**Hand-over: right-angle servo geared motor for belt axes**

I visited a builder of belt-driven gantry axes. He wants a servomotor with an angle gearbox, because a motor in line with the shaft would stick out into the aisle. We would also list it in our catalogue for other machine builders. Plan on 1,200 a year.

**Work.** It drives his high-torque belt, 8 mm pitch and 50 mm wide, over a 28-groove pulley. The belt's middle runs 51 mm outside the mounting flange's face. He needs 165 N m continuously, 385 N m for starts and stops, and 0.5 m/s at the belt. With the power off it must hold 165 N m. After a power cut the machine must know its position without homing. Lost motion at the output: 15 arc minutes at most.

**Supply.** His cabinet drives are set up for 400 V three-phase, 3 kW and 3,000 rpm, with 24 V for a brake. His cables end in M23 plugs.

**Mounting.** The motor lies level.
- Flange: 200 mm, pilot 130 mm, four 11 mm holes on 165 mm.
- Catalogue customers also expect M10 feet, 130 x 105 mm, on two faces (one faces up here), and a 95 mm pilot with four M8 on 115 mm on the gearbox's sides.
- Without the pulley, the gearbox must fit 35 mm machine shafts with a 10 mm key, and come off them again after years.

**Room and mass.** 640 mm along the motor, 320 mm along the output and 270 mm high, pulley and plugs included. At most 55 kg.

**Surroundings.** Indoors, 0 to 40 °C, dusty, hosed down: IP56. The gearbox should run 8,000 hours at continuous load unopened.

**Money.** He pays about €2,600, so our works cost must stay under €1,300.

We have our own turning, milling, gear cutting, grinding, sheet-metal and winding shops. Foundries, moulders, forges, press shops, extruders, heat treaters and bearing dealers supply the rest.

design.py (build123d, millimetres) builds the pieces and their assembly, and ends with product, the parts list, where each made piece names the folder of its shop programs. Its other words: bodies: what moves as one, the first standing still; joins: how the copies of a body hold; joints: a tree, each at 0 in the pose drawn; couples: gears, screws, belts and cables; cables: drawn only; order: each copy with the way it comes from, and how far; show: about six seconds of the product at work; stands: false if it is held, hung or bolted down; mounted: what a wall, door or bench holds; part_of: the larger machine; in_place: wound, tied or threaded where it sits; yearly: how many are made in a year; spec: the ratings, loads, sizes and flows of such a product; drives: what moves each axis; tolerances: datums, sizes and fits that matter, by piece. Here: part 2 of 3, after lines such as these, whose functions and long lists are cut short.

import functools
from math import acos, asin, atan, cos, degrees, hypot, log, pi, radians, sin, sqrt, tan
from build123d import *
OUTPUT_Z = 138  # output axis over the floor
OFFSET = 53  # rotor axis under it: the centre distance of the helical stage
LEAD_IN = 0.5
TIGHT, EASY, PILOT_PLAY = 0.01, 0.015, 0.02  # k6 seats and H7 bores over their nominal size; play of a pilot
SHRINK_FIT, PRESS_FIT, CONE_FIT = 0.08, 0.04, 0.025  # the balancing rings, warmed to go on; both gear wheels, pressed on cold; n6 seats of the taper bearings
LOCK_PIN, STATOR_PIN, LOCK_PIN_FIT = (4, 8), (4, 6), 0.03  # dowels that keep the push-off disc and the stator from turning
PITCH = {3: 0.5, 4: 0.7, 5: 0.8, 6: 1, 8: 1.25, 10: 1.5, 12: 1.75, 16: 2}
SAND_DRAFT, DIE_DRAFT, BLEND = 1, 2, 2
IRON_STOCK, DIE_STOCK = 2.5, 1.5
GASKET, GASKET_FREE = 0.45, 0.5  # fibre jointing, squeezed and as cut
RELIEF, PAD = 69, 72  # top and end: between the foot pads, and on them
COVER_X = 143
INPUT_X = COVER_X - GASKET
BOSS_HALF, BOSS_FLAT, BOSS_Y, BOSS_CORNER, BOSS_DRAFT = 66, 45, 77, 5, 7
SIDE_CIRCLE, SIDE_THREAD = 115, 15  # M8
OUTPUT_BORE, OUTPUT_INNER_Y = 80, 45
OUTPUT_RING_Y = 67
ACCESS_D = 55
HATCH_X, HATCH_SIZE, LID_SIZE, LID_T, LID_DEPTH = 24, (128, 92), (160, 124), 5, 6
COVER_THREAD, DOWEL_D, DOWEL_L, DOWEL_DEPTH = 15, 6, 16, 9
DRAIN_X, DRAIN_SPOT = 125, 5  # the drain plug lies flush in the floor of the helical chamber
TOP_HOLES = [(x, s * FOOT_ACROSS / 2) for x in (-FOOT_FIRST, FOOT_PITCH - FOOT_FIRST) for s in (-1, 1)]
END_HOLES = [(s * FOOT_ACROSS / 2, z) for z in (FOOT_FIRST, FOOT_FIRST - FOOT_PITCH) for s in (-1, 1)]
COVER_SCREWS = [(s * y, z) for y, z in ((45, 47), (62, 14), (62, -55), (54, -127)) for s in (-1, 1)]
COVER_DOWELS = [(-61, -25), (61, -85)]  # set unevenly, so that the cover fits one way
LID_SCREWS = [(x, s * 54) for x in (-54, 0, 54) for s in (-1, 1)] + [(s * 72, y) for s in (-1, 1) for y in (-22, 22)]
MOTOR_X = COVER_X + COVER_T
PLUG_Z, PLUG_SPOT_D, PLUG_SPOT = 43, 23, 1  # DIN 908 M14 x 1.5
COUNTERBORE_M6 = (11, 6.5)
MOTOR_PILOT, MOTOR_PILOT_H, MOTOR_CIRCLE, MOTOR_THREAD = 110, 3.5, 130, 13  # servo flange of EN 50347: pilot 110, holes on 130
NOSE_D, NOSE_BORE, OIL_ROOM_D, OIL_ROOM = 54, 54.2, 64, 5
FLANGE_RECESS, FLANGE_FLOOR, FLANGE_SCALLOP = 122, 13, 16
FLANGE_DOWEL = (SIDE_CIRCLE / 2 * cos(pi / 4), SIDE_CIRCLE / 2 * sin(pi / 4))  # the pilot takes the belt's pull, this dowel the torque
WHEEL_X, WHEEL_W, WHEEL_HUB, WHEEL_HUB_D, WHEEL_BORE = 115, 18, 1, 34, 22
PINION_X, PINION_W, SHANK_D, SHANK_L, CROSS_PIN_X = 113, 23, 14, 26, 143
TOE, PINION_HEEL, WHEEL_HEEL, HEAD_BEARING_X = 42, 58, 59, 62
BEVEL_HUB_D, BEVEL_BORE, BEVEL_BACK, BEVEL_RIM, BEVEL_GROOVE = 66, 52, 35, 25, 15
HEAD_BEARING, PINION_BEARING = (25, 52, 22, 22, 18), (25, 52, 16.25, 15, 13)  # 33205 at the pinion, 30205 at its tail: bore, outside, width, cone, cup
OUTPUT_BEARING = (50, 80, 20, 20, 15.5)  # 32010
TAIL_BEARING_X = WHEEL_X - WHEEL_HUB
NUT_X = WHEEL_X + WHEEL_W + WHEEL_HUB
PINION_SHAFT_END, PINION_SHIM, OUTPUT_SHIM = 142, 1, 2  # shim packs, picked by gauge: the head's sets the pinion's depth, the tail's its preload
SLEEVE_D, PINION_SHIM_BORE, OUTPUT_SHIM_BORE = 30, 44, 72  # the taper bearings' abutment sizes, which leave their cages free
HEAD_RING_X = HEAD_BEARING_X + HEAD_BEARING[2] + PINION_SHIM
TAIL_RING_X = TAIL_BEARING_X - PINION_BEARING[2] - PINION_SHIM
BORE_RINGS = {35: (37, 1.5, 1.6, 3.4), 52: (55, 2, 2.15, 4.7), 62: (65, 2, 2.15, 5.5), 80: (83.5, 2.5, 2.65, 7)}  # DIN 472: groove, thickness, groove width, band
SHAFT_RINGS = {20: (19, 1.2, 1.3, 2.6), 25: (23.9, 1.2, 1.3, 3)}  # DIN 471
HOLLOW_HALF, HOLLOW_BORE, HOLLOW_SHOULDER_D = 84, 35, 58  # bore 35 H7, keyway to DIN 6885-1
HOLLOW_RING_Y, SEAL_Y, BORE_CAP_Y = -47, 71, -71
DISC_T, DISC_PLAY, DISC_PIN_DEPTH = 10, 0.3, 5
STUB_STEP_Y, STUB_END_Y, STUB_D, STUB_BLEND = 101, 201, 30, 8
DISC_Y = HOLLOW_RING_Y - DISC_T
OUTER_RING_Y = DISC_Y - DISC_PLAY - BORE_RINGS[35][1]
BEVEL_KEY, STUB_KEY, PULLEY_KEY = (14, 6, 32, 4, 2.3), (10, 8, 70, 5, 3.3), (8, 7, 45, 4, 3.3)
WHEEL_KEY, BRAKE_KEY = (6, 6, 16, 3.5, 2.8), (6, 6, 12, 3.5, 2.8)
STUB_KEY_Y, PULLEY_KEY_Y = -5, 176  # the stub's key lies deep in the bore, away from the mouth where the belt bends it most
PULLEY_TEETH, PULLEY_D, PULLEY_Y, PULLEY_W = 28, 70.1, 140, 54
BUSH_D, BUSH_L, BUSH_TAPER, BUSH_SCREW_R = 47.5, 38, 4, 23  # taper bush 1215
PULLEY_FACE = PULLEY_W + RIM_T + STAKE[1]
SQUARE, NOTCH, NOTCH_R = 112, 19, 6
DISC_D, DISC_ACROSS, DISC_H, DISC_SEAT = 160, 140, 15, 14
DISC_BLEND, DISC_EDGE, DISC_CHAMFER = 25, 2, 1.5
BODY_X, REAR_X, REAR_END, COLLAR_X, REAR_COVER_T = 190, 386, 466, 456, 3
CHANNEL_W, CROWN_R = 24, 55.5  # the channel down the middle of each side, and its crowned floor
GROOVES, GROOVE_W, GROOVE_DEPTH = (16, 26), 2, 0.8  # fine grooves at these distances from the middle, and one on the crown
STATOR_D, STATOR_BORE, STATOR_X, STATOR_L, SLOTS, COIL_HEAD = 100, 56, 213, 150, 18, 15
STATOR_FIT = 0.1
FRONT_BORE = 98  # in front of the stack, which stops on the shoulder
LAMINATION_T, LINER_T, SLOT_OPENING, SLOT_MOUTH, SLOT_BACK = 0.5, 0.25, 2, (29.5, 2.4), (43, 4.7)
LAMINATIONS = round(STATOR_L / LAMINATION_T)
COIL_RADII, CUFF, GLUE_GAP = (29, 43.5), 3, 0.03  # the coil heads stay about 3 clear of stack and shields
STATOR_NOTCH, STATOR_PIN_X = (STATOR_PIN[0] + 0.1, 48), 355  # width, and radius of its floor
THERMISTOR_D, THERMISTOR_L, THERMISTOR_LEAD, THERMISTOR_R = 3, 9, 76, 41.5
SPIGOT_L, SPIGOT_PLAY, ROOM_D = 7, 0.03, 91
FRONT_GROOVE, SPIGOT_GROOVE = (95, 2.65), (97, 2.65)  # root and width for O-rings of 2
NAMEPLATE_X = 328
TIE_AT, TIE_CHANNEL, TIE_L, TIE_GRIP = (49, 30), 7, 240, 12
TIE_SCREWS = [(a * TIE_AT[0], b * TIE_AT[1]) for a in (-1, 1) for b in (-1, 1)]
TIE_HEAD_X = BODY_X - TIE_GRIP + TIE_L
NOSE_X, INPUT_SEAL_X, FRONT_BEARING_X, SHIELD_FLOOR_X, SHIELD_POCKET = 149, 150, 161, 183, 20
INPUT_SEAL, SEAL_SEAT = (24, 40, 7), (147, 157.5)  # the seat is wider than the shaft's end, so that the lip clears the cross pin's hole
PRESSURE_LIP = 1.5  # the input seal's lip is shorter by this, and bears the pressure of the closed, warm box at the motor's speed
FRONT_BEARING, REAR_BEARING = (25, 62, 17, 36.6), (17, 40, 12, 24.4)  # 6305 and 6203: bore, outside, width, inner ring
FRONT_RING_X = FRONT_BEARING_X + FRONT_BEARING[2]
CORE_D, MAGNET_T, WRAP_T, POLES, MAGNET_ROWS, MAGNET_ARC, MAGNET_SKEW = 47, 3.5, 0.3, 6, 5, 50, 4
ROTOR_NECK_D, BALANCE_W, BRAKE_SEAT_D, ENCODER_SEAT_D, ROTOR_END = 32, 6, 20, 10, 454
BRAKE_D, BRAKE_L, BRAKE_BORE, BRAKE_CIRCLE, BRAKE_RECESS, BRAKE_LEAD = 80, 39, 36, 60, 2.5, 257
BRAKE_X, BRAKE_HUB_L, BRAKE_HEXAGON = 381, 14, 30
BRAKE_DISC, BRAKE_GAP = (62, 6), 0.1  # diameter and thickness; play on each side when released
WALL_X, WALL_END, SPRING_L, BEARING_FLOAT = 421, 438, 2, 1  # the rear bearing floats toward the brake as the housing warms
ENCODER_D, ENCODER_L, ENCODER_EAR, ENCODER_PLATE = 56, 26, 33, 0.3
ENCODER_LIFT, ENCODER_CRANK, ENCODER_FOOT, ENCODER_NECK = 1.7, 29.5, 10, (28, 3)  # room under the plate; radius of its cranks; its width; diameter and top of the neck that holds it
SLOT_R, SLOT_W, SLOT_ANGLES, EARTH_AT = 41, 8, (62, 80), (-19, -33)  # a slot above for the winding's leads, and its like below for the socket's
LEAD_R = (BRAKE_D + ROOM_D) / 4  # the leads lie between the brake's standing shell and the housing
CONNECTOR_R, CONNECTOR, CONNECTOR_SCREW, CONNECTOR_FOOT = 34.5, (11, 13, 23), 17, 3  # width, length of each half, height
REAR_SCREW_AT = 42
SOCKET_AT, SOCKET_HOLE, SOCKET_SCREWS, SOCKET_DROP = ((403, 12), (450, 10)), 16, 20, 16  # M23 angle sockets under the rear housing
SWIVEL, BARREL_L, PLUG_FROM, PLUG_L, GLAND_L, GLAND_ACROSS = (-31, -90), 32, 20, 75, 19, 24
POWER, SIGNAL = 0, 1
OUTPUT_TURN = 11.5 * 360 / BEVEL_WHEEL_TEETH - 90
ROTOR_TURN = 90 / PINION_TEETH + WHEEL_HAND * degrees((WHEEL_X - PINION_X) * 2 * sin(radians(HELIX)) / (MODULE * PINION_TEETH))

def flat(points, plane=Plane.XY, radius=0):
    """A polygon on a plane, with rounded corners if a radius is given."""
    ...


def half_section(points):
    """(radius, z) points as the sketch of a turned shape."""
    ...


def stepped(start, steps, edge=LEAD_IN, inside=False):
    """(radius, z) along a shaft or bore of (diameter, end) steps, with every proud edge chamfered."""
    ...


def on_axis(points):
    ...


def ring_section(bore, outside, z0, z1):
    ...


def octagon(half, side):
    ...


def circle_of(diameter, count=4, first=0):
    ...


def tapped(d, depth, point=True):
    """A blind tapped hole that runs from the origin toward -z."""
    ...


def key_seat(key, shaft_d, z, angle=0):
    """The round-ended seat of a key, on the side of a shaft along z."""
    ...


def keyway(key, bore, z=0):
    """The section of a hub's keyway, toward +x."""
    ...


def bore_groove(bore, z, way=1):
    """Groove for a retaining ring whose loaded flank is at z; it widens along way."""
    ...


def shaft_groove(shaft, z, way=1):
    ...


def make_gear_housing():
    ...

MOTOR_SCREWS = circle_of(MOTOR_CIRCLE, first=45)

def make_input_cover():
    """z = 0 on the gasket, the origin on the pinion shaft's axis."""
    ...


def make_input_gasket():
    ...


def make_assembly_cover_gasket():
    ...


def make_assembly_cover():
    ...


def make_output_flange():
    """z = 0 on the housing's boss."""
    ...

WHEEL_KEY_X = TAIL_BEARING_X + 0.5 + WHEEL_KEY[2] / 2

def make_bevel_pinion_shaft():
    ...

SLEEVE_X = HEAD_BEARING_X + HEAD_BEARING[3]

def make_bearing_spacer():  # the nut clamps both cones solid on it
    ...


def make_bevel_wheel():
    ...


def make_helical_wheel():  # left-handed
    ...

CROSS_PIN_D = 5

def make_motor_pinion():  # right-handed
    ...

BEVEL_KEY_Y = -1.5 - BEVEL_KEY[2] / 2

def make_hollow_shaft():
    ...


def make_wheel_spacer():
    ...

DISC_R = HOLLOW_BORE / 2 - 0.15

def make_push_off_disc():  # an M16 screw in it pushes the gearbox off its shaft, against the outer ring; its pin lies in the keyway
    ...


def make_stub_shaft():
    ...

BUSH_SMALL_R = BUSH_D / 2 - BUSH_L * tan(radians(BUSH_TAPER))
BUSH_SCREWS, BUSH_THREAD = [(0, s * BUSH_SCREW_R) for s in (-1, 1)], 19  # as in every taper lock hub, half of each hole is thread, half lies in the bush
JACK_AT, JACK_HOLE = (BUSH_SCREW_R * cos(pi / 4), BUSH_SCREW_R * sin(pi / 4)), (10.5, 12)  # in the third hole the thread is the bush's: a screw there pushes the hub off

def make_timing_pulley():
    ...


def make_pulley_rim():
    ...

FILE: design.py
# ================================================================ motor; own z of front shield, rear housing and rotor shaft is the distance from the output axis
def notched_square(z, radius=NOTCH_R, grow=0):
    """The motor's section: a square with recessed corners."""
    with BuildSketch(Plane.XY.offset(z)) as sketch:
        Rectangle(SQUARE + 2 * grow, SQUARE + 2 * grow)
        with GridLocations(SQUARE, SQUARE, 2, 2):
            RectangleRounded(2 * NOTCH, 2 * NOTCH, radius, mode=Mode.SUBTRACT)
    return sketch.sketch


def shield_neck(stock=0):
    """The square neck of the front shield, as cast."""
    top, foot = BODY_X + stock, MOTOR_X + DISC_H
    with BuildPart() as part:
        with BuildSketch(Plane.XY.offset(foot)) as base:
            add(notched_square(0, NOTCH_R + 2))
            fillet(base.vertices().filter_by(lambda v: max(abs(v.X), abs(v.Y)) > SQUARE / 2 - 1), 1)
            offset(amount=(BODY_X - foot) * tan(radians(DIE_DRAFT)))
        extrude(amount=top - foot, taper=DIE_DRAFT)
        with Locations((0, 0, foot)):
            Box(DISC_ACROSS - 2, DISC_ACROSS - 2, 2, align=(Align.CENTER, Align.CENTER, Align.MAX))
        fillet(part.faces().filter_by(Plane.XY).sort_by(Axis.Z)[1].inner_wires()[0].edges(), BLEND)
        split(bisect_by=Plane.XY.offset(foot))
    return part.part


FRONT_SPIGOT_D, SPIGOT_D = FRONT_BORE - SPIGOT_PLAY, STATOR_D - SPIGOT_PLAY
PILOT_X = MOTOR_X - MOTOR_PILOT_H
NOSE_GROOVE = (51, 151.5, 2.65)  # root, start, width for an O-ring 51 x 2
SHIELD_FRONT = [*stepped(NOSE_X, [(NOSE_D, PILOT_X), (MOTOR_PILOT, MOTOR_X)])[:-2], (MOTOR_PILOT / 2, MOTOR_X),
                (DISC_D / 2 - DISC_CHAMFER, MOTOR_X), (DISC_D / 2, MOTOR_X + DISC_CHAMFER), (DISC_D / 2, MOTOR_X + DISC_H)]
SHIELD_SPIGOT = [(FRONT_SPIGOT_D / 2, BODY_X), *stepped(BODY_X, [(FRONT_SPIGOT_D, BODY_X + SPIGOT_L)])[2:]]
SHIELD_INSIDE = stepped(NOSE_X, [(INPUT_SEAL[1] + EASY, FRONT_BEARING_X), (FRONT_BEARING[1] + EASY, SHIELD_FLOOR_X), (ROOM_D, BODY_X + SPIGOT_L)], inside=True)
FRONT_GROOVE_X, REAR_GROOVE_X = BODY_X + 2, REAR_X - 2 - SPIGOT_GROOVE[1]


def shield_pockets():
    """Six cast pockets round the bearing's hub, with ribs between them."""
    with BuildPart() as part:
        with BuildSketch(Plane.XY.offset(SHIELD_FLOOR_X + DIE_STOCK)) as top:
            Circle(ROOM_D / 2 - 2.5)
            Circle(FRONT_BEARING[1] / 2 + 5, mode=Mode.SUBTRACT)
            with PolarLocations(ROOM_D / 2, 6):
                Rectangle(ROOM_D / 2, 4, mode=Mode.SUBTRACT)
            fillet(top.vertices(), 3)
        extrude(amount=-SHIELD_POCKET, taper=3)
        fillet(part.edges().group_by(Axis.Z)[0], 1.5)
    return part.part


def shield_outline():
    """The round flange, cut flat at both sides and blended into the flats."""
    with BuildSketch() as sketch:
        Circle(DISC_D / 2)
        Rectangle(DISC_ACROSS, 2 * DISC_D, mode=Mode.INTERSECT)
        fillet(sketch.vertices(), DISC_BLEND)
    return sketch.sketch


def make_front_shield():
    with BuildPart() as part:
        extrude(Pos(0, 0, NOSE_X) * shield_outline(), amount=MOTOR_X + DISC_H - NOSE_X, dir=(0, 0, 1))
        fillet(part.edges().group_by(Axis.Z)[-1], DISC_EDGE)
        revolve(half_section(on_axis(SHIELD_FRONT)), Axis.Z, mode=Mode.INTERSECT)
        add(shield_neck())
        revolve(half_section(on_axis(SHIELD_SPIGOT)), Axis.Z)
        revolve(half_section(on_axis(SHIELD_INSIDE)), Axis.Z, mode=Mode.SUBTRACT)
        add(shield_pockets(), mode=Mode.SUBTRACT)
        revolve(bore_groove(FRONT_BEARING[1], FRONT_RING_X + BORE_RINGS[FRONT_BEARING[1]][1], -1), Axis.Z, mode=Mode.SUBTRACT)
        revolve(ring_section(NOSE_GROOVE[0], NOSE_D + 1, NOSE_GROOVE[1], NOSE_GROOVE[1] + NOSE_GROOVE[2]), Axis.Z, mode=Mode.SUBTRACT)
        revolve(ring_section(FRONT_GROOVE[0], FRONT_BORE + 1, FRONT_GROOVE_X, FRONT_GROOVE_X + FRONT_GROOVE[1]), Axis.Z, mode=Mode.SUBTRACT)
        with Locations((0, 0, MOTOR_X + DISC_H)), Locations(*MOTOR_SCREWS):
            CounterBoreHole(4.5, 7.5, DISC_H - DISC_SEAT)
        with Locations((0, 0, BODY_X)), Locations(*TIE_SCREWS):
            add(tapped(5, TIE_GRIP + 2), mode=Mode.SUBTRACT)
    return part.part


TIE_CHANNELS = TIE_SCREWS + [(y, x) for x, y in TIE_SCREWS]


def body_section(bore):
    """The extruded section: recessed corners, a crowned channel and five fine grooves on each side, eight holes for screws."""
    with BuildSketch() as channels:
        with PolarLocations(SQUARE / 2, 4):
            Rectangle(8, CHANNEL_W)
        Circle(CROWN_R, mode=Mode.SUBTRACT)
    with BuildSketch() as sketch:
        add(notched_square(0))
        fillet(sketch.vertices().filter_by(lambda v: max(abs(v.X), abs(v.Y)) > SQUARE / 2 - 1), 1)
        add(channels.sketch, mode=Mode.SUBTRACT)
        with PolarLocations(0, 4), Locations((CROWN_R, 0), *[(SQUARE / 2, way * at) for at in GROOVES for way in (-1, 1)]):
            add(flat([(-GROOVE_DEPTH, 0), (GROOVE_DEPTH, -GROOVE_W), (GROOVE_DEPTH, GROOVE_W)]), mode=Mode.SUBTRACT)
        Circle(bore / 2, mode=Mode.SUBTRACT)
        with Locations(*TIE_CHANNELS):
            Circle(TIE_CHANNEL / 2, mode=Mode.SUBTRACT)
    return sketch.sketch


BODY_L, SHOULDER_AT, EXTRUDED_BORE, BODY_LEAD_IN = REAR_X - BODY_X, STATOR_X - BODY_X, FRONT_BORE - 0.9, 0.8
BODY_INSIDE = [(FRONT_BORE / 2 + BODY_LEAD_IN, 0), (FRONT_BORE / 2, BODY_LEAD_IN), (FRONT_BORE / 2, SHOULDER_AT),
               (STATOR_D / 2, SHOULDER_AT), (STATOR_D / 2, BODY_L - BODY_LEAD_IN), (STATOR_D / 2 + BODY_LEAD_IN, BODY_L)]


def make_motor_body():
    with BuildPart() as part:
        extrude(body_section(EXTRUDED_BORE), amount=BODY_L)
        revolve(half_section(on_axis(BODY_INSIDE)), Axis.Z, mode=Mode.SUBTRACT)
        with Locations(Location((0, -SQUARE / 2, STATOR_PIN_X - BODY_X), (90, 0, 0))):
            Hole((STATOR_PIN[0] - LOCK_PIN_FIT) / 2, STATOR_PIN[1] + 2)
    return part.part


COLLAR_FLAT, RECESS_DRAFT = SQUARE / 2 - NOTCH + 2, 1.5


def corner_recesses(stock=0):
    """They run out against the rear housing's eight-sided collar, as cast."""
    more = stock * tan(radians(RECESS_DRAFT))
    with BuildPart() as part:
        with BuildSketch(Plane.XY.offset(REAR_X - stock)):
            with GridLocations(SQUARE, SQUARE, 2, 2):
                RectangleRounded(2 * (NOTCH + more), 2 * (NOTCH + more), NOTCH_R + more)
        extrude(amount=COLLAR_X - REAR_X + stock, taper=RECESS_DRAFT)
    return part.part


REAR_BEARING_X = WALL_X + BEARING_FLOAT
REAR_SEAT_END = REAR_BEARING_X + REAR_BEARING[2] + SPRING_L
WALL_FRONT = WALL_X - BRAKE_RECESS
REAR_INSIDE = stepped(REAR_X - SPIGOT_L, [(ROOM_D, WALL_FRONT), (BRAKE_D + 0.05, WALL_X), (REAR_BEARING[1] + EASY, REAR_SEAT_END), (30, WALL_END), (ROOM_D, REAR_END)], inside=True)
REAR_SCREWS = [(a * REAR_SCREW_AT, b * REAR_SCREW_AT) for a in (-1, 1) for b in (-1, 1)]
BRAKE_SCREWS, BRAKE_HEAD_DEPTH = circle_of(BRAKE_CIRCLE, first=45), 5
ENCODER_SCREWS = [(0, -ENCODER_EAR), (0, ENCODER_EAR)]
CONNECTOR_SCREWS = [(CONNECTOR_R, way * CONNECTOR_SCREW) for way in (-1, 1)]
SOCKET_HOLES = [(a * SOCKET_SCREWS / 2, b * SOCKET_SCREWS / 2) for a in (-1, 1) for b in (-1, 1)]
COVER_GROOVE_DEPTH = 1.5


def make_rear_housing():
    with BuildPart() as part:
        extrude(flat(octagon(SQUARE / 2, COLLAR_FLAT), Plane.XY.offset(REAR_X)), amount=REAR_END - REAR_X)
        add(corner_recesses(), mode=Mode.SUBTRACT)
        revolve(half_section(on_axis([*stepped(REAR_X - SPIGOT_L, [(SPIGOT_D, REAR_X)])[:2], (SPIGOT_D / 2, REAR_X)])), Axis.Z)
        revolve(half_section(on_axis(REAR_INSIDE)), Axis.Z, mode=Mode.SUBTRACT)
        revolve(ring_section(SPIGOT_GROOVE[0], STATOR_D + 1, REAR_GROOVE_X, REAR_GROOVE_X + SPIGOT_GROOVE[1]), Axis.Z, mode=Mode.SUBTRACT)
        revolve(ring_section(SPIGOT_GROOVE[0], SPIGOT_GROOVE[0] + 2 * SPIGOT_GROOVE[1], REAR_END - COVER_GROOVE_DEPTH, REAR_END), Axis.Z, mode=Mode.SUBTRACT)
        with Locations((0, 0, REAR_END)):
            with Locations(*TIE_SCREWS):
                CounterBoreHole(2.75, 4.5, REAR_END - TIE_HEAD_X)
            with Locations(*REAR_SCREWS):
                Hole(2, REAR_END - COLLAR_X + 1)
        # The wall that carries bearing, brake and encoder, with two slots for the leads
        with Locations((0, 0, WALL_END)):
            with Locations(*BRAKE_SCREWS):
                CounterBoreHole(2.25, 4, BRAKE_HEAD_DEPTH, WALL_END - WALL_X)
            with Locations(*ENCODER_SCREWS, *CONNECTOR_SCREWS):
                add(tapped(3, 7), mode=Mode.SUBTRACT)
            with Locations(EARTH_AT):
                add(tapped(4, 9), mode=Mode.SUBTRACT)
        for start in (SLOT_ANGLES[0], -SLOT_ANGLES[1]):
            with BuildSketch(Plane.XY.offset(WALL_FRONT)):
                with BuildLine(mode=Mode.PRIVATE) as middle:
                    CenterArc((0, 0), SLOT_R, start, SLOT_ANGLES[1] - SLOT_ANGLES[0])
                SlotArc(middle.edge(), SLOT_W)
            extrude(amount=WALL_END - WALL_FRONT, dir=(0, 0, 1), mode=Mode.SUBTRACT)
        with Locations(*[Location((y, -SQUARE / 2, x), (90, 0, 0)) for x, y in SOCKET_AT]):
            Hole(SOCKET_HOLE / 2, 22)
            with Locations(*SOCKET_HOLES):
                add(tapped(3, 6), mode=Mode.SUBTRACT)
    return part.part


TIE_D, TIE_THREAD, TIE_SOCKET = 5, 18, (4, 2.8)
TIE_SHANK = round(TIE_D - 0.65 * PITCH[TIE_D], 2)
TIE_HEAD = [(TIE_SHANK / 2, -0.3), (TIE_SHANK / 2 + 0.3, 0), (4.25, 0), (4.25, 4.5), (3.75, 5)]


def make_tie_screw():  # a motor through-bolt with the head of ISO 4762 M5
    with BuildPart() as part:
        revolve(half_section(on_axis([*stepped(-TIE_L, [(TIE_D, TIE_THREAD - TIE_L)], 0.5)[:2], (TIE_D / 2, TIE_THREAD - TIE_L), (TIE_SHANK / 2, TIE_THREAD - TIE_L), *TIE_HEAD])), Axis.Z)
        extrude(hexagon(TIE_SOCKET[0], TIE_HEAD[-1][1]), amount=-TIE_SOCKET[1], mode=Mode.SUBTRACT)
    return part.part


REAR_COVER_OUTLINE = octagon(SQUARE / 2 - 0.5, COLLAR_FLAT - 0.5)


def make_rear_cover():
    with BuildPart() as part:
        extrude(flat(REAR_COVER_OUTLINE, radius=3), amount=REAR_COVER_T)
        with Locations(*REAR_SCREWS):
            Hole(2.25)
    return part.part


ROTOR_X = PINION_X + PINION_W
STATOR_END = STATOR_X + STATOR_L
BRAKE_RING_X = BRAKE_X + BRAKE_HUB_L
ROTOR_STEPS = [(22, SEAL_SEAT[0]), (INPUT_SEAL[0], SEAL_SEAT[1]), (FRONT_BEARING[0] + TIGHT, FRONT_RING_X), (ROTOR_NECK_D - 0.4, STATOR_X - BALANCE_W - 1), (ROTOR_NECK_D + SHRINK_FIT, STATOR_X),
               (CORE_D, STATOR_END), (ROTOR_NECK_D + SHRINK_FIT, STATOR_END + BALANCE_W + 1), (ROTOR_NECK_D - 0.4, BRAKE_X), (BRAKE_SEAT_D, REAR_BEARING_X),
               (REAR_BEARING[0] + TIGHT, REAR_BEARING_X + REAR_BEARING[2] + 1), (ENCODER_SEAT_D, ROTOR_END)]
ROTOR_OUTSIDE = stepped(ROTOR_X, ROTOR_STEPS)
SHANK_HOLE, SHANK_DRILL = SHANK_L + 1, SHANK_D - 0.25
BRAKE_KEY_X = BRAKE_X + BRAKE_HUB_L / 2


def make_rotor_shaft():
    with BuildPart() as part:
        revolve(half_section(on_axis(ROTOR_OUTSIDE)), Axis.Z)
        floor = ROTOR_X + SHANK_HOLE
        socket = [(0, ROTOR_X), (SHANK_D / 2 + LEAD_IN, ROTOR_X), (SHANK_D / 2, ROTOR_X + LEAD_IN), (SHANK_D / 2, floor), (SHANK_DRILL / 2, floor), (SHANK_DRILL / 2, floor + 1), (0, floor + 1 + 0.3 * SHANK_DRILL)]
        revolve(half_section(socket), Axis.Z, mode=Mode.SUBTRACT)
        revolve(shaft_groove(25, FRONT_BEARING_X - SHAFT_RINGS[25][1]), Axis.Z, mode=Mode.SUBTRACT)
        revolve(shaft_groove(20, BRAKE_RING_X + SHAFT_RINGS[20][1], -1), Axis.Z, mode=Mode.SUBTRACT)
        extrude(key_seat(BRAKE_KEY, BRAKE_SEAT_D, BRAKE_KEY_X), amount=BRAKE_KEY[1], mode=Mode.SUBTRACT)
        with Locations((0, 0, ROTOR_END)):
            add(tapped(4, 10), mode=Mode.SUBTRACT)
        with Locations(Plane.YZ), Locations((0, CROSS_PIN_X)):
            Hole(CROSS_PIN_D / 2)
    return part.part


MAGNET_D = CORE_D + 2 * MAGNET_T
BALANCE_OUTSIDE = stepped(0, [(MAGNET_D - 0.5, BALANCE_W)])
BALANCE_INSIDE = stepped(0, [(ROTOR_NECK_D, BALANCE_W)], inside=True)


def make_balancing_ring():
    with BuildPart() as part:
        revolve(half_section(BALANCE_OUTSIDE + BALANCE_INSIDE[::-1]), Axis.Z)
    return part.part


def slot_outline(gap=0):
    """One stator slot, along +x."""
    (inner, narrow), (outer, wide) = SLOT_MOUTH, SLOT_BACK
    return [(inner + gap, gap - narrow), (outer - gap, gap - wide), (outer - gap, wide - gap), (inner + gap, narrow - gap)]


def slot_sketch():
    """A slot with the opening through which it is wound."""
    with BuildSketch() as sketch:
        add(flat(slot_outline()))
        with Locations((STATOR_BORE / 2, 0)):
            Rectangle(4, SLOT_OPENING)
    return sketch.sketch


def notch_sketch():
    """In the stack these notches form a groove, behind a tooth, for the pin that clocks the body and backs up its grip."""
    with BuildSketch() as sketch:
        with Locations((0, -STATOR_NOTCH[1])):
            RectangleRounded(STATOR_NOTCH[0], STATOR_D / 2 + 1.3 - STATOR_NOTCH[1], 0.5, align=(Align.CENTER, Align.MAX))
    return sketch.sketch


def make_stator_lamination():
    with BuildPart() as part:
        with BuildSketch():
            Circle((STATOR_D + STATOR_FIT) / 2)
            Circle(STATOR_BORE / 2, mode=Mode.SUBTRACT)
            with PolarLocations(0, SLOTS):
                add(slot_sketch(), mode=Mode.SUBTRACT)
            add(notch_sketch(), mode=Mode.SUBTRACT)
        extrude(amount=LAMINATION_T)
    return part.part


# ================================================================ bought parts, to their catalogue sizes
def in_slot(angle, radius=SLOT_R):
    """A place in the ring of room round the brake, where the leads run."""
    return radius * cos(radians(angle)), radius * sin(radians(angle))


def make_stator_winding():
    inner, outer = COIL_RADII
    with BuildPart() as part:
        with BuildSketch(Plane.XY.offset(-CUFF - 2)):
            with PolarLocations(0, SLOTS):
                add(flat(slot_outline(LINER_T)))
        extrude(amount=STATOR_L + 2 * CUFF + 4)
        for z0, z1 in ((-COIL_HEAD, -CUFF), (STATOR_L + CUFF, STATOR_L + COIL_HEAD)):
            revolve(flat([(inner, z0), (outer, z0), (outer, z1), (inner, z1)], Plane.XZ, 0.5), Axis.Z)
        with Locations((*in_slot(THERMISTOR_LEAD, THERMISTOR_R), STATOR_L + COIL_HEAD)):
            Hole(THERMISTOR_D / 2 + 0.05, THERMISTOR_L)
    return part.part


def make_slot_insulation():  # a liner for each slot, closed by its wedge after winding, and an end disc: drawn as one piece
    with BuildPart() as part:
        with BuildSketch(Plane.XY.offset(-CUFF)):
            with PolarLocations(0, SLOTS):
                add(flat(slot_outline()))
        extrude(amount=STATOR_L + 2 * CUFF)
        revolve(ring_section(STATOR_BORE + 1, 2 * COIL_RADII[1], STATOR_L, STATOR_L + 1), Axis.Z)
        with BuildSketch(Plane.XY.offset(-CUFF)):
            with PolarLocations(0, SLOTS):
                add(flat(slot_outline(LINER_T)))
        extrude(amount=STATOR_L + 2 * CUFF, mode=Mode.SUBTRACT)
    return part.part


def make_potting(bore):  # it bonds coil head, stack and body, and carries heat and torque between them; drawn as a ring
    return make_ring(2 * COIL_RADII[1] + GLUE_GAP, bore - GLUE_GAP, COIL_HEAD)


def make_magnet():
    with BuildPart() as part:
        revolve(ring_section(CORE_D + 0.06, MAGNET_D, 0, STATOR_L / MAGNET_ROWS), Axis.Z, MAGNET_ARC)
    return part.part


def make_ring(bore, outside, width):
    """Shims, washers, sleeves and wraps."""
    with BuildPart() as part:
        revolve(ring_section(bore, outside, 0, width), Axis.Z)
    return part.part


def make_ball_bearing(size, inner):
    bore, outside, width, middle = size
    with BuildPart() as part:
        if inner:
            revolve(half_section([*stepped(0, [(bore, width)], inside=True), (middle / 2, width), (middle / 2, 0)]), Axis.Z)
        else:
            revolve(half_section([*stepped(0, [(outside, width)]), (middle / 2 + 0.3, width), (middle / 2 + 0.3, 0)]), Axis.Z)
    return part.part


def make_taper_bearing(size, cone):
    """z = 0 on the cone's back face; the cone is drawn with its rollers as one ring."""
    bore, outside, width, cone_w, cup_w = size
    wide = outside / 2 - 2
    race = lambda z: wide - (z - width + cup_w) * tan(radians(15))
    rib = bore / 2 + 0.4 * (outside - bore) / 2
    with BuildPart() as part:
        if cone:
            first, last = width - cup_w + 0.5, cone_w - 2.5
            rollers = [(rib, 0), (rib, 2), (race(first) - 0.04, first), (race(last) - 0.04, last), (rib - 2, last + 1), (rib - 2, cone_w)]
            revolve(half_section(rollers + stepped(0, [(bore, cone_w)], 1, inside=True)[::-1]), Axis.Z)
        else:
            revolve(half_section([*stepped(width - cup_w, [(outside, width)]), (race(width), width), (wide, width - cup_w)]), Axis.Z)
    return part.part


def make_bore_ring(bore):
    groove, thick, _, band = BORE_RINGS[bore]
    with BuildPart() as part:
        with BuildSketch():
            Circle(groove / 2)
            with Locations((0.15 * band, 0)):
                Circle(groove / 2 - 0.85 * band, mode=Mode.SUBTRACT)
            with Locations((groove / 2 - 0.85 * band, 0)):
                with GridLocations(0, 3 * band, 1, 2):
                    Circle(0.5 * band)
                    Circle(0.2 * band, mode=Mode.SUBTRACT)
                Rectangle(2 * band, 2 * band, mode=Mode.SUBTRACT)
            Circle(groove / 2, mode=Mode.INTERSECT)
        extrude(amount=thick)
    return part.part


def make_shaft_ring(shaft):
    groove, thick, _, band = SHAFT_RINGS[shaft]
    with BuildPart() as part:
        with BuildSketch():
            Circle(groove / 2 + band)
            Circle(groove / 2, mode=Mode.SUBTRACT)
            with Locations((groove / 2, 0)):
                Rectangle(3 * band, 2, mode=Mode.SUBTRACT)
                with Locations((band / 2 - 0.2, 0)), GridLocations(0, 4.6, 1, 2):
                    Circle(0.6, mode=Mode.SUBTRACT)
        extrude(amount=thick)
    return part.part


def make_shaft_seal(bore, outside, width, shorter=0):
    """The open side, toward the oil, is z = 0."""
    r, big = bore / 2, outside / 2 + 0.03
    with BuildPart() as part:
        lip = [(at, z + shorter) for at, z in ((r + 0.8, width - 3), (r - 0.02, 2.5), (r - 0.02, 1.5), (r + 1, 0.8), (r + 3, 0.8))]
        revolve(half_section([(big, 0), (big, width - 0.5), (big - 0.5, width), (r + 0.5, width), *lip, (r + 3, width - 2), (big - 2, width - 2), (big - 2, 0)]), Axis.Z)
    return part.part


def make_cap(d, depth, wall):
    """A cup that is pressed into a bore, closed at z = 0."""
    with BuildPart() as part:
        revolve(half_section([(0, 0), (d / 2, 0), (d / 2, -depth), (d / 2 - wall, -depth), (d / 2 - wall, -wall), (0, -wall)]), Axis.Z)
    return part.part


def make_hole_cap(d):
    with BuildPart() as part:
        revolve(half_section([(0, 1.2), (d / 2, 1), (d / 2 + 1.5, 0.5), (d / 2 + 1.5, 0), (d / 2 + 0.02, 0), (d / 2 + 0.02, -7), (d / 2 - 1, -7), (d / 2 - 1, 0), (0, 0)]), Axis.Z)
    return part.part


def make_o_ring(bore, cord):
    with BuildPart() as part:
        Torus((bore + cord) / 2, cord / 2)
    return part.part


def make_key(key):
    with BuildPart() as part:
        with BuildSketch():
            SlotOverall(key[2], key[0])
        extrude(amount=key[1])
    return part.part


def make_pin(d, length):
    with BuildPart() as part:
        revolve(half_section(on_axis(stepped(0, [(d, length)], d / 10))), Axis.Z)
    return part.part


def hexagon(across, z):
    with BuildSketch(Plane.XY.offset(z)) as sketch:
        RegularPolygon(across / 2, 6, major_radius=False)
    return sketch.sketch


def make_screw(d, length, head, across):
    """A socket screw from its head's (radius, z) outline, which ends on top."""
    tip, top = min(0.12 * d, 0.6), head[-1][1]
    with BuildPart() as part:
        revolve(half_section(on_axis([(d / 2 - tip, -length), (d / 2, tip - length), *head])), Axis.Z)
        extrude(hexagon(across, top), amount=-0.7 * across, mode=Mode.SUBTRACT)
    return part.part


def make_cap_screw(d, length):  # ISO 4762
    head, across = {3: (5.5, 2.5), 4: (7, 3), 6: (10, 5), 8: (13, 6)}[d]
    return make_screw(d, length, [(d / 2, 0), (head / 2, 0), (head / 2, 0.9 * d), (head / 2 - 0.09 * d, d)], across)


def make_countersunk_screw(d, length):  # ISO 10642
    return make_screw(d, length, [(d / 2, -0.62 * d), (1.12 * d, 0)], 2 * d / 3)


def make_slotted_nut():  # KM4
    with BuildPart() as part:
        revolve(half_section([(10, 0), (13, 0), (16, 1.5), (16, 6), (10, 6)]), Axis.Z)
        with PolarLocations(16, 4):
            Box(4, 4, 20, mode=Mode.SUBTRACT)
    return part.part


def make_taper_bush():
    """z = 0 at its large end."""
    with BuildPart() as part:
        revolve(half_section([(STUB_D / 2 - TIGHT, 0), (BUSH_D / 2, 0), (BUSH_SMALL_R, -BUSH_L), (STUB_D / 2 - TIGHT, -BUSH_L)]), Axis.Z)
        extrude(keyway(PULLEY_KEY, STUB_D), amount=-BUSH_L, mode=Mode.SUBTRACT)
        with Locations((-BUSH_D / 2, 0)):
            Box(BUSH_D, 1.5, 2 * BUSH_L, mode=Mode.SUBTRACT)
        with Locations(*BUSH_SCREWS):
            Hole(5.1, BUSH_SCREW_L + 1)
        with Locations(JACK_AT):
            Hole(5, BUSH_THREAD)
    return part.part


BUSH_SCREW_L = 16


def make_brake_hub():
    with BuildPart() as part:
        extrude(hexagon(BRAKE_HEXAGON, 0), amount=BRAKE_HUB_L)
        bore, flats = BRAKE_SEAT_D / 2 + 0.01, BRAKE_HEXAGON / 2
        revolve(half_section([(bore, 0), (flats + 3, 0), (flats + 3, BRAKE_HUB_L - 2), (flats - 0.5, BRAKE_HUB_L), (bore, BRAKE_HUB_L)]), Axis.Z, mode=Mode.INTERSECT)
        extrude(keyway(BRAKE_KEY, BRAKE_SEAT_D), amount=BRAKE_HUB_L, mode=Mode.SUBTRACT)
    return part.part


BRAKE_DISC_X = BRAKE_X + (BRAKE_HUB_L - BRAKE_DISC[1]) / 2


def make_brake_disc():
    with BuildPart() as part:
        Cylinder(BRAKE_DISC[0] / 2, BRAKE_DISC[1], align=(Align.CENTER, Align.CENTER, Align.MIN))
        extrude(hexagon(BRAKE_HEXAGON + 0.1, 0), amount=BRAKE_DISC[1], mode=Mode.SUBTRACT)
    return part.part


def make_brake_body():  # coil, springs, armature and end plate in one shell; z = 0 on the rear housing's wall
    with BuildPart() as part:
        revolve(half_section(stepped(-BRAKE_L, [(BRAKE_D, 0)]) + stepped(-BRAKE_L, [(BRAKE_BORE, 0)], inside=True)[::-1]), Axis.Z)
        disc = BRAKE_DISC_X - WALL_X
        revolve(ring_section(BRAKE_BORE - 1, BRAKE_DISC[0] + 2, disc - BRAKE_GAP, disc + BRAKE_DISC[1] + BRAKE_GAP), Axis.Z, mode=Mode.SUBTRACT)
        with Locations(Rot(0, 0, BRAKE_LEAD) * Pos(BRAKE_D / 2 + 1.5, 0, -15)):
            Box(6, 8, 6)
        with Locations(*BRAKE_SCREWS):
            Hole(2, 10)
    return part.part


def connector_nose(plane, play=0):
    """The plug's nose, with a key on its top."""
    wide, high = CONNECTOR[0] - 2 + play, CONNECTOR[2] - CONNECTOR_FOOT - 4 + play
    with BuildSketch(plane) as sketch:
        with Locations((0, (CONNECTOR[2] + CONNECTOR_FOOT) / 2)):
            Rectangle(wide, high)
            with Locations((2, high / 2)):
                Rectangle(2 + play, 2)
    return sketch.sketch


def make_connector_header():  # z = 0 on the rear housing's wall, its mouth toward +y
    wide, long, high = CONNECTOR
    with BuildPart() as part:
        with BuildSketch():
            SlotCenterToCenter(2 * CONNECTOR_SCREW, 8, rotation=90)
        extrude(amount=CONNECTOR_FOOT)
        with Locations((0, 0, CONNECTOR_FOOT)), GridLocations(0, 2 * CONNECTOR_SCREW, 1, 2):
            CounterSinkHole(1.7, 3.36, counter_sink_angle=90)
        Box(wide, long, high, align=(Align.CENTER, Align.MAX, Align.MIN))
        extrude(connector_nose(Plane.XZ, 0.2), amount=7, mode=Mode.SUBTRACT)
    return part.part


def make_connector_plug():  # its latch is not drawn
    wide, long, high = CONNECTOR
    with BuildPart() as part:
        with Locations((0, 0, high)):
            Box(wide, long, high - CONNECTOR_FOOT - 0.5, align=(Align.CENTER, Align.MIN, Align.MAX))
        extrude(connector_nose(Plane.XZ), amount=6.5)
    return part.part


def make_encoder_body():  # z = 0 on the rear housing's wall
    with BuildPart() as part:
        with BuildSketch():
            SlotCenterToCenter(2 * ENCODER_EAR, ENCODER_FOOT, rotation=90)
            with Locations(*ENCODER_SCREWS):
                Circle(1.7, mode=Mode.SUBTRACT)
        extrude(amount=ENCODER_PLATE)
        Box(ENCODER_FOOT, 2 * ENCODER_CRANK, ENCODER_LIFT + ENCODER_PLATE, align=(Align.CENTER, Align.CENTER, Align.MIN))
        Box(ENCODER_FOOT, 2 * (ENCODER_CRANK - ENCODER_PLATE), ENCODER_LIFT, align=(Align.CENTER, Align.CENTER, Align.MIN), mode=Mode.SUBTRACT)
        neck, top = ENCODER_NECK
        revolve(half_section(on_axis([(neck / 2, ENCODER_LIFT), (neck / 2, top), *stepped(top, [(ENCODER_D, ENCODER_L)], 1)])), Axis.Z)
        Hole(10.1)
    return part.part


def make_encoder_hub():  # z = 0 on the shaft's end
    with BuildPart() as part:
        revolve(half_section([(2.25, 0), (ENCODER_SEAT_D / 2 + 0.01, 0), (ENCODER_SEAT_D / 2 + 0.01, -14), (10, -14), (10, 10), (4, 10), (4, 4), (2.25, 4)]), Axis.Z)
    return part.part


def make_socket_base():
    """z = 0 on the housing, +z away from it."""
    with BuildPart() as part:
        with BuildSketch():
            RectangleRounded(SOCKET_SCREWS + 8, SOCKET_SCREWS + 8, 4)
        extrude(amount=3)
        Cylinder(SOCKET_HOLE / 2 - 0.1, 4, align=(Align.CENTER, Align.CENTER, Align.MAX))
        Hole(7)
        with Locations((0, 0, 3)), Locations(*SOCKET_HOLES):
            CounterSinkHole(1.7, 3.36, counter_sink_angle=90)
    return part.part


def make_angle_socket():
    """It swivels in its base about z; the M23 barrel points along +x."""
    with BuildPart() as part:
        revolve(half_section(on_axis([(7, -4), (7, 3), (10.5, 3), (10.5, SOCKET_DROP)])), Axis.Z)
        with BuildSketch(Plane.YZ.offset(-12)):
            with Locations((0, SOCKET_DROP)):
                Circle(11.5)
        extrude(amount=BARREL_L + 12)
        fillet(part.edges().sort_by(Axis.X)[0], 4)
    return part.part

def make_cable_plug():
    """Coupling nut at z = 0, then the shell and the cable gland's six-sided nut."""
    with BuildPart() as part:
        extrude(Rot(0, 0, 30) * hexagon(GLAND_ACROSS, PLUG_L), amount=-GLAND_L)
        Cylinder(GLAND_ACROSS, PLUG_L - GLAND_L, align=(Align.CENTER, Align.CENTER, Align.MIN))
        outside = stepped(0, [(26, 18), (24, PLUG_L - GLAND_L - 3), (22, PLUG_L - GLAND_L), (GLAND_ACROSS + 3, PLUG_L)], 1)
        revolve(half_section([(11.5, 0), *outside, (0, PLUG_L), (0, BARREL_L - PLUG_FROM), (11.5, BARREL_L - PLUG_FROM)]), Axis.Z, mode=Mode.INTERSECT)
    return part.part


def make_oil_plug():  # DIN 908 M14 x 1.5
    with BuildPart() as part:
        add(make_screw(14, 12, [(7, 0), (9.5, 0), (9.5, 3)], 6))
        fillet(part.edges().filter_by(GeomType.CIRCLE).group_by(Axis.Z)[-1], 1.5)
    return part.part


def make_nameplate():
    with BuildPart() as part:
        with BuildSketch():
            RectangleRounded(60, 30, 2)
        extrude(amount=0.3)
    return part.part


# ================================================================ places
KEY_WAY = Vector(sin(radians(OUTPUT_TURN)), 0, cos(radians(OUTPUT_TURN)))
MOTOR_Z = OUTPUT_Z - OFFSET


def on_output(y, way=1, x_dir=KEY_WAY):
    return Plane((0, y, OUTPUT_Z), x_dir=x_dir, z_dir=(0, way, 0)).location


def on_side(y, way):
    return on_output(way * y, way, (1, 0, 0))


def on_pinion(x, way=1):
    return Plane((x, 0, OUTPUT_Z), x_dir=(0, -1, 0), z_dir=(way, 0, 0)).location


def on_cover(x, y=0, z=0):
    return Plane((x, y, OUTPUT_Z + z), x_dir=(0, 1, 0), z_dir=(1, 0, 0)).location


def on_motor(x, y=0, z=0):
    return on_cover(x, y, z - OFFSET)


def on_rotor(x, turn=0):
    return on_motor(x) * Rot(0, 0, 90 + ROTOR_TURN + turn)


def in_seat(key, shaft_d, z):
    return Plane((shaft_d / 2 - key[3], 0, z), x_dir=(0, 0, 1), z_dir=(1, 0, 0)).location


def on_socket(side):
    return Plane((*SOCKET_AT[side], MOTOR_Z - SQUARE / 2), x_dir=(-1, 0, 0), z_dir=(0, 0, -1)).location


def on_barrel(side, along):
    return on_socket(side) * Rot(0, 0, SWIVEL[side]) * Pos(along, 0, SOCKET_DROP) * Rot(0, 90, 0)


LID = Location((HATCH_X, 0, LID_DEPTH - GASKET), (180, 0, 0))
DRAIN = Location((DRAIN_X, 0, DRAIN_SPOT), (180, 0, 0))
CABLE_END = Vector(232, -42, 10)
CABLE_WAY = Vector(-1, 0.1, 0).normalized()

if __name__ == "__main__":
    output_cone, output_cup = make_taper_bearing(OUTPUT_BEARING, True), make_taper_bearing(OUTPUT_BEARING, False)
    ring_52, ring_80, output_seal, output_shim = make_bore_ring(52), make_bore_ring(80), make_shaft_seal(50, 80, 8), make_ring(OUTPUT_SHIM_BORE, 79.8, OUTPUT_SHIM)
    screw_m3, screw_m4, tie_screw, screw_m6, screw_m8 = make_cap_screw(3, 6), make_cap_screw(4, 20), make_tie_screw(), make_cap_screw(6, 25), make_cap_screw(8, 25)
    lid_screw, socket_screw, dowel = make_countersunk_screw(6, 16), make_countersunk_screw(3, 8), make_pin(DOWEL_D, DOWEL_L)
    button_screw = make_screw(4, 12, [(2, 0), (3.8, 0), (3.8, 0.4), (3, 1.4), (1.6, 2.2)], 2.5)
    set_screw = make_screw(10, BUSH_SCREW_L, [(5, 0)], 5)
    foot_cap, side_cap, o_ring, magnet, balancing_ring = make_hole_cap(10), make_hole_cap(8), make_o_ring(SPIGOT_GROOVE[0], 2), make_magnet(), make_balancing_ring()
    pulley_rim, socket_base, angle_socket, nameplate = make_pulley_rim(), make_socket_base(), make_angle_socket(), make_nameplate()
    lamination, ring_35, pinion_shim = make_stator_lamination(), make_bore_ring(35), make_ring(PINION_SHIM_BORE, 51.8, PINION_SHIM)
    plug_ring, oil_plug = make_ring(14.1, 20, 1.5), make_oil_plug()
    assembly = Compound(children=[
        Pos(0, 0, OUTPUT_Z) * make_gear_housing(),  # Gear housing-1
        on_cover(COVER_X) * make_input_cover(),  # Input cover-1
        on_cover(INPUT_X - (GASKET_FREE - GASKET) / 2) * make_input_gasket(),  # Input gasket-1
        *[on_cover(INPUT_X - DOWEL_DEPTH, y, z) * dowel for y, z in COVER_DOWELS],  # Cover dowel
        *[on_cover(MOTOR_X - COUNTERBORE_M6[1], y, z) * screw_m6 for y, z in COVER_SCREWS],  # Input cover screw
        on_cover(MOTOR_X - PLUG_SPOT, 0, PLUG_Z) * plug_ring,  # Plug sealing ring-1
        DRAIN * plug_ring,  # Plug sealing ring-2
        on_cover(MOTOR_X - PLUG_SPOT + 1.5, 0, PLUG_Z) * oil_plug,  # Oil plug-1
        DRAIN * Pos(0, 0, 1.5) * oil_plug,  # Oil plug-2
        LID * make_assembly_cover(),  # Assembly cover-1
        LID * Pos(0, 0, -(GASKET_FREE + GASKET) / 2) * make_assembly_cover_gasket(),  # Assembly cover gasket-1
        *[LID * Pos(x, y, LID_T) * lid_screw for x, y in LID_SCREWS],  # Assembly cover screw
        on_pinion(LEAD_IN - RELIEF, -1) * make_cap(ACCESS_D + 0.35, 6.5, 1.5),  # Closing cap-1
        *[Pos(x, y, OUTPUT_Z + PAD) * foot_cap for x, y in TOP_HOLES],  # Foot hole cap
        *[Location((-PAD, y, OUTPUT_Z + z), (0, -90, 0)) * foot_cap for y, z in END_HOLES],  # Foot hole cap
        *[on_side(BOSS_Y, -1) * Pos(x, y) * side_cap for x, y in circle_of(SIDE_CIRCLE)],  # Side hole cap
        on_side(BOSS_Y - DOWEL_DEPTH, 1) * Pos(*FLANGE_DOWEL) * dowel,  # Flange dowel-1
        on_side(BOSS_Y, 1) * make_output_flange(),  # Output flange-1
        *[on_side(BOSS_Y + FLANGE_FLOOR - 1, 1) * Pos(x, y) * screw_m8 for x, y in circle_of(SIDE_CIRCLE)],  # Flange screw
        on_output(0) * make_hollow_shaft(),  # Hollow shaft-1
        on_output(0, -1, -KEY_WAY) * make_bevel_wheel(),  # Bevel wheel-1
        on_output(0, 1, -KEY_WAY) * in_seat(BEVEL_KEY, BEVEL_BORE, BEVEL_KEY_Y) * make_key(BEVEL_KEY),  # Bevel wheel key-1
        on_output(-OUTPUT_INNER_Y) * make_wheel_spacer(),  # Wheel spacer-1
        *[on_side(OUTPUT_INNER_Y, way) * output_cone for way in (-1, 1)],  # Output bearing cone
        *[on_side(OUTPUT_INNER_Y, way) * output_cup for way in (-1, 1)],  # Output bearing cup
        *[on_side(OUTPUT_RING_Y - OUTPUT_SHIM, way) * output_shim for way in (-1, 1)],  # Output shim
        *[on_side(OUTPUT_RING_Y, way) * ring_80 for way in (-1, 1)],  # Output retaining ring
        *[on_side(SEAL_Y, way) * output_seal for way in (-1, 1)],  # Output seal
        on_pinion(0) * make_bevel_pinion_shaft(),  # Bevel pinion shaft-1
        on_pinion(HEAD_BEARING_X) * make_taper_bearing(HEAD_BEARING, True),  # Head bearing cone-1
        on_pinion(HEAD_BEARING_X) * make_taper_bearing(HEAD_BEARING, False),  # Head bearing cup-1
        on_pinion(TAIL_BEARING_X, -1) * make_taper_bearing(PINION_BEARING, True),  # Pinion bearing cone-1
        on_pinion(TAIL_BEARING_X, -1) * make_taper_bearing(PINION_BEARING, False),  # Pinion bearing cup-1
        on_pinion(SLEEVE_X) * make_bearing_spacer(),  # Bearing spacer-1
        *[on_pinion(x) * pinion_shim for x in (HEAD_RING_X - PINION_SHIM, TAIL_RING_X)],  # Pinion shim
        *[place * ring_52 for place in (on_pinion(HEAD_RING_X), on_pinion(TAIL_RING_X, -1))],  # Bearing retaining ring
        on_pinion(WHEEL_X) * make_helical_wheel(),  # Helical wheel-1
        on_pinion(0) * in_seat(WHEEL_KEY, WHEEL_BORE, WHEEL_KEY_X) * make_key(WHEEL_KEY),  # Helical wheel key-1
        on_pinion(NUT_X) * make_slotted_nut(),  # Slotted nut-1
        on_output(0) * make_stub_shaft(),  # Stub shaft-1
        on_output(0) * in_seat(STUB_KEY, HOLLOW_BORE, STUB_KEY_Y) * make_key(STUB_KEY),  # Stub shaft key-1
        *[on_output(y) * Rot(0, 0, 180) * ring_35 for y in (HOLLOW_RING_Y, OUTER_RING_Y)],  # Hollow shaft retaining ring
        on_output(DISC_Y) * make_push_off_disc(),  # Push-off disc-1
        on_output(DISC_Y + DISC_T / 2) * Pos(DISC_R - DISC_PIN_DEPTH, 0) * Rot(0, 90, 0) * make_pin(*LOCK_PIN),  # Disc pin-1
        on_output(DISC_Y, -1) * make_ring(13, 24, 2.5),  # Central washer-1
        on_output(DISC_Y - 2.5, -1) * make_screw(12, 35, [(6, 0), (9, 0), (9, 6.5), (8.5, 7)], 8),  # Central screw-1
        on_output(BORE_CAP_Y, -1) * make_cap(HOLLOW_BORE + 0.06, 8, 1.2),  # Bore cap-1
        on_output(PULLEY_Y) * make_timing_pulley(),  # Timing pulley-1
        *[place * pulley_rim for place in (on_output(PULLEY_Y, -1), on_output(PULLEY_Y + PULLEY_W))],  # Pulley rim
        on_output(PULLEY_Y + PULLEY_FACE) * make_taper_bush(),  # Taper bush-1
        on_output(0) * in_seat(PULLEY_KEY, STUB_D, PULLEY_KEY_Y) * make_key(PULLEY_KEY),  # Pulley key-1
        *[on_output(PULLEY_Y + PULLEY_FACE - 1) * Pos(x, y) * set_screw for x, y in BUSH_SCREWS],  # Bush screw
        on_motor(0) * make_front_shield(),  # Front shield-1
        *[on_motor(MOTOR_X + DISC_SEAT, y, z) * screw_m8 for y, z in MOTOR_SCREWS],  # Motor screw
        on_motor(NOSE_GROOVE[1] + NOSE_GROOVE[2] / 2) * make_o_ring(NOSE_GROOVE[0], 2),  # Nose O-ring-1
        on_motor(INPUT_SEAL_X) * make_shaft_seal(*INPUT_SEAL, PRESSURE_LIP),  # Input seal-1
        on_motor(FRONT_BEARING_X) * make_ball_bearing(FRONT_BEARING, True),  # Front bearing inner ring-1
        on_motor(FRONT_BEARING_X) * make_ball_bearing(FRONT_BEARING, False),  # Front bearing outer ring-1
        on_motor(FRONT_RING_X) * make_bore_ring(FRONT_BEARING[1]),  # Front retaining ring-1
        on_motor(BODY_X) * make_motor_body(),  # Motor body-1
        *[on_motor(STATOR_X + k * LAMINATION_T) * lamination for k in range(LAMINATIONS)],  # Stator lamination
        Pos(STATOR_PIN_X, 0, MOTOR_Z - STATOR_NOTCH[1] - 0.3 - STATOR_PIN[1]) * make_pin(*STATOR_PIN),  # Stator pin-1
        on_motor(STATOR_X) * make_slot_insulation(),  # Slot insulation-1
        on_motor(STATOR_END + COIL_HEAD - THERMISTOR_L, *in_slot(THERMISTOR_LEAD, THERMISTOR_R)) * make_pin(THERMISTOR_D, THERMISTOR_L),  # Winding thermistor-1
        on_motor(STATOR_X) * make_stator_winding(),  # Stator winding-1
        on_motor(STATOR_X - COIL_HEAD) * make_potting(FRONT_BORE),  # Front potting-1
        on_motor(STATOR_END) * make_potting(STATOR_D),  # Rear potting-1
        on_motor(FRONT_GROOVE_X + FRONT_GROOVE[1] / 2) * make_o_ring(FRONT_GROOVE[0], 2),  # Front O-ring-1
        *[on_motor(x) * o_ring for x in (REAR_GROOVE_X + SPIGOT_GROOVE[1] / 2, REAR_END - COVER_GROOVE_DEPTH / 2)],  # Housing O-ring
        on_motor(0) * make_rear_housing(),  # Rear housing-1
        *[on_motor(TIE_HEAD_X, y, z) * tie_screw for y, z in TIE_SCREWS],  # Tie screw
        on_motor(REAR_END) * make_rear_cover(),  # Rear cover-1
        *[on_motor(REAR_END + REAR_COVER_T, y, z) * button_screw for y, z in REAR_SCREWS],  # Rear cover screw
        on_rotor(0) * make_rotor_shaft(),  # Rotor shaft-1
        *[on_rotor(STATOR_X + row * STATOR_L / MAGNET_ROWS, row * MAGNET_SKEW + pole * 360 / POLES) * magnet for row in range(MAGNET_ROWS) for pole in range(POLES)],  # Rotor magnet
        on_rotor(STATOR_X) * make_ring(MAGNET_D, MAGNET_D + 2 * WRAP_T, STATOR_L),  # Rotor wrap-1
        *[on_rotor(x) * balancing_ring for x in (STATOR_X - BALANCE_W, STATOR_END)],  # Balancing ring
        on_rotor(PINION_X) * make_motor_pinion(),  # Motor pinion-1
        on_rotor(CROSS_PIN_X) * Pos(-10, 0) * Rot(0, 90, 0) * make_pin(CROSS_PIN_D, 20),  # Pinion cross pin-1
        on_rotor(FRONT_BEARING_X - SHAFT_RINGS[25][1]) * make_shaft_ring(25),  # Rotor retaining ring-1
        on_rotor(0) * in_seat(BRAKE_KEY, BRAKE_SEAT_D, BRAKE_KEY_X) * make_key(BRAKE_KEY),  # Brake key-1
        on_rotor(BRAKE_X) * make_brake_hub(),  # Brake hub-1
        on_rotor(BRAKE_DISC_X) * make_brake_disc(),  # Brake disc-1
        on_rotor(BRAKE_RING_X) * make_shaft_ring(20),  # Brake retaining ring-1
        on_motor(WALL_X) * make_brake_body(),  # Brake body-1
        *[on_motor(WALL_END - BRAKE_HEAD_DEPTH, y, z) * screw_m4 for y, z in BRAKE_SCREWS],  # Brake screw
        on_motor(REAR_BEARING_X) * make_ball_bearing(REAR_BEARING, True),  # Rear bearing inner ring-1
        on_motor(REAR_BEARING_X) * make_ball_bearing(REAR_BEARING, False),  # Rear bearing outer ring-1
        on_motor(REAR_SEAT_END - SPRING_L) * make_ring(33, 39.5, SPRING_L),  # Wave spring-1
        on_motor(WALL_END) * make_encoder_body(),  # Encoder body-1
        on_rotor(ROTOR_END) * make_encoder_hub(),  # Encoder hub-1
        on_rotor(ROTOR_END + 4) * make_cap_screw(4, 12),  # Encoder central screw-1
        *[on_motor(WALL_END + ENCODER_PLATE, y, z) * screw_m3 for y, z in ENCODER_SCREWS],  # Encoder screw
        on_motor(WALL_END, CONNECTOR_R) * make_connector_header(),  # Winding header-1
        on_motor(WALL_END, CONNECTOR_R) * make_connector_plug(),  # Winding plug-1
        *[on_motor(WALL_END + CONNECTOR_FOOT, y, z) * socket_screw for y, z in CONNECTOR_SCREWS],  # Header screw
        on_motor(WALL_END, *EARTH_AT) * make_ring(4.3, 8, 0.8),  # Earth lug-1
        on_motor(WALL_END + 0.8, *EARTH_AT) * make_ring(4.3, 8, 0.5),  # Earth lock washer-1
        on_motor(WALL_END + 1.3, *EARTH_AT) * make_cap_screw(4, 8),  # Earth screw-1
        on_socket(POWER) * socket_base,  # Power socket base-1
        on_socket(SIGNAL) * socket_base,  # Encoder socket base-1
        *[on_socket(side) * Pos(x, y, 3) * socket_screw for side in (POWER, SIGNAL) for x, y in SOCKET_HOLES],  # Socket screw
        on_socket(POWER) * Rot(0, 0, SWIVEL[POWER]) * angle_socket,  # Power socket-1
        on_socket(SIGNAL) * Rot(0, 0, SWIVEL[SIGNAL]) * angle_socket,  # Encoder socket-1
        on_barrel(POWER, PLUG_FROM) * make_cable_plug(),  # Power plug-1
        on_barrel(SIGNAL, BARREL_L + 1.5) * make_cap(26, BARREL_L - PLUG_FROM + 1.5, 1.5),  # Socket cap-1
        Plane(CABLE_END, z_dir=-CABLE_WAY).location * make_ring(12, 16, 42),  # Cable marker sleeve-1
        Location((NAMEPLATE_X, 0, MOTOR_Z - SQUARE / 2), (180, 0, 0)) * nameplate,  # Nameplate-1
        Plane((-RELIEF, 0, OUTPUT_Z - 50), x_dir=(0, 1, 0), z_dir=(-1, 0, 0)).location * nameplate,  # Nameplate-2
    ])


# ================================================================ product
def made(folder, material, finish, **more):
    return {"folder": folder, "material": material, "finish": finish, **more}


def bought(name, material, finish, grams=None, **more):
    return {"bought": name, "material": material, "finish": finish, **({"grams": grams} if grams else {}), **more}


def thread(male, d, pitch, start, end):
    return {"male": male, "d": d, "pitch": pitch, "from": list(start), "to": list(end)}


def fit(at, d, size, **more):
    return {"at": list(at), "d": d, "size": size, **more}


def length(at, within):
    return {"at": list(at), "place": within}


def copies(name, count, first=1):
    return [f"{name}-{k}" for k in range(first, first + count)]


def put(names, way, travel, **more):
    return {"put": [names] if isinstance(names, str) else names, "from": list(way), "travel": travel, **more}


def led(name, *path):
    return {"put": [name], "path": [list(move) for move in path]}


def at_motor(x, y, z):
    return [x, y, MOTOR_Z + z]


def in_socket(side, x=0, y=0):
    return ["frame", at_motor(SOCKET_AT[side][0] + x, SOCKET_AT[side][1] + y, 4 - SQUARE / 2), UP]


def to_connector(way, angle, radius, pin):
    """Through the wall's upper (1) or lower (-1) slot, to a contact of the plug or of the header."""
    slot = [["frame", at_motor(x, *in_slot(way * angle, radius)), REAR] for x in (WALL_FRONT - 1, WALL_END)]
    return [*slot, ["frame", at_motor(WALL_END + pin[1], CONNECTOR_R + pin[0], way * CONNECTOR[1]), [0, 0.3, -way]]]


def winding_leads(d, finish, angle, radius, pin, contact):
    """One lead from the coil head to the plug, and one from the power socket to the header."""
    return [{"d": d, "finish": finish, "through": [first, *to_connector(way, angle, radius, pin)]}
            for way, first in ((1, ["frame", at_motor(WINDING_END, *in_slot(angle, radius)), REAR]), (-1, in_socket(POWER, *contact)))]


def brake_lead(finish, along):
    return {"d": 1.6, "finish": finish, "through": [in_socket(POWER, along, -5), ["frame", at_motor(SOCKET_AT[POWER][0] + 1.5 + along, *in_slot(BRAKE_LEAD + 5, LEAD_R)), [0, -1, 0.1]]]}


def barrel_end(side):
    place = on_barrel(side, PLUG_FROM + PLUG_L)
    return ["frame", list(place.position), list(Plane(place).z_dir)]


BLACK, GEAR_STEEL, SHAFT_STEEL = "black paint", "case-hardening steel 16MnCr5", "alloy steel 42CrMo4"
TAPER_OUTPUT, TAPER_PINION = "taper roller bearing 32010 X, 50 x 80 x 20", "taper roller bearing 30205, 25 x 52 x 16.25"
TAPER_HEAD, BALL_FRONT = "taper roller bearing 33205, 25 x 52 x 22", "deep groove ball bearing 6305-2Z, 25 x 62 x 17"
BRAKE = "spring-applied holding brake 24 V 18 W, 15 N m, 80 x 39"
WINDING_CONNECTOR = "keyed connector, 6 poles, 630 V 16 A, header and latching plug"
POWER_SOCKET, ENCODER_SOCKET = "M23 angle socket with flange and gasket, power, 8 poles, 630 V 30 A", "M23 angle socket with flange and gasket, signal, 17 poles"
POTTING = "heat-conducting epoxy potting resin, class H"
ENCODER = "absolute multi-turn encoder 56 mm, EnDat, 5 V, with a torque plate that gives 1 mm each way along the shaft"
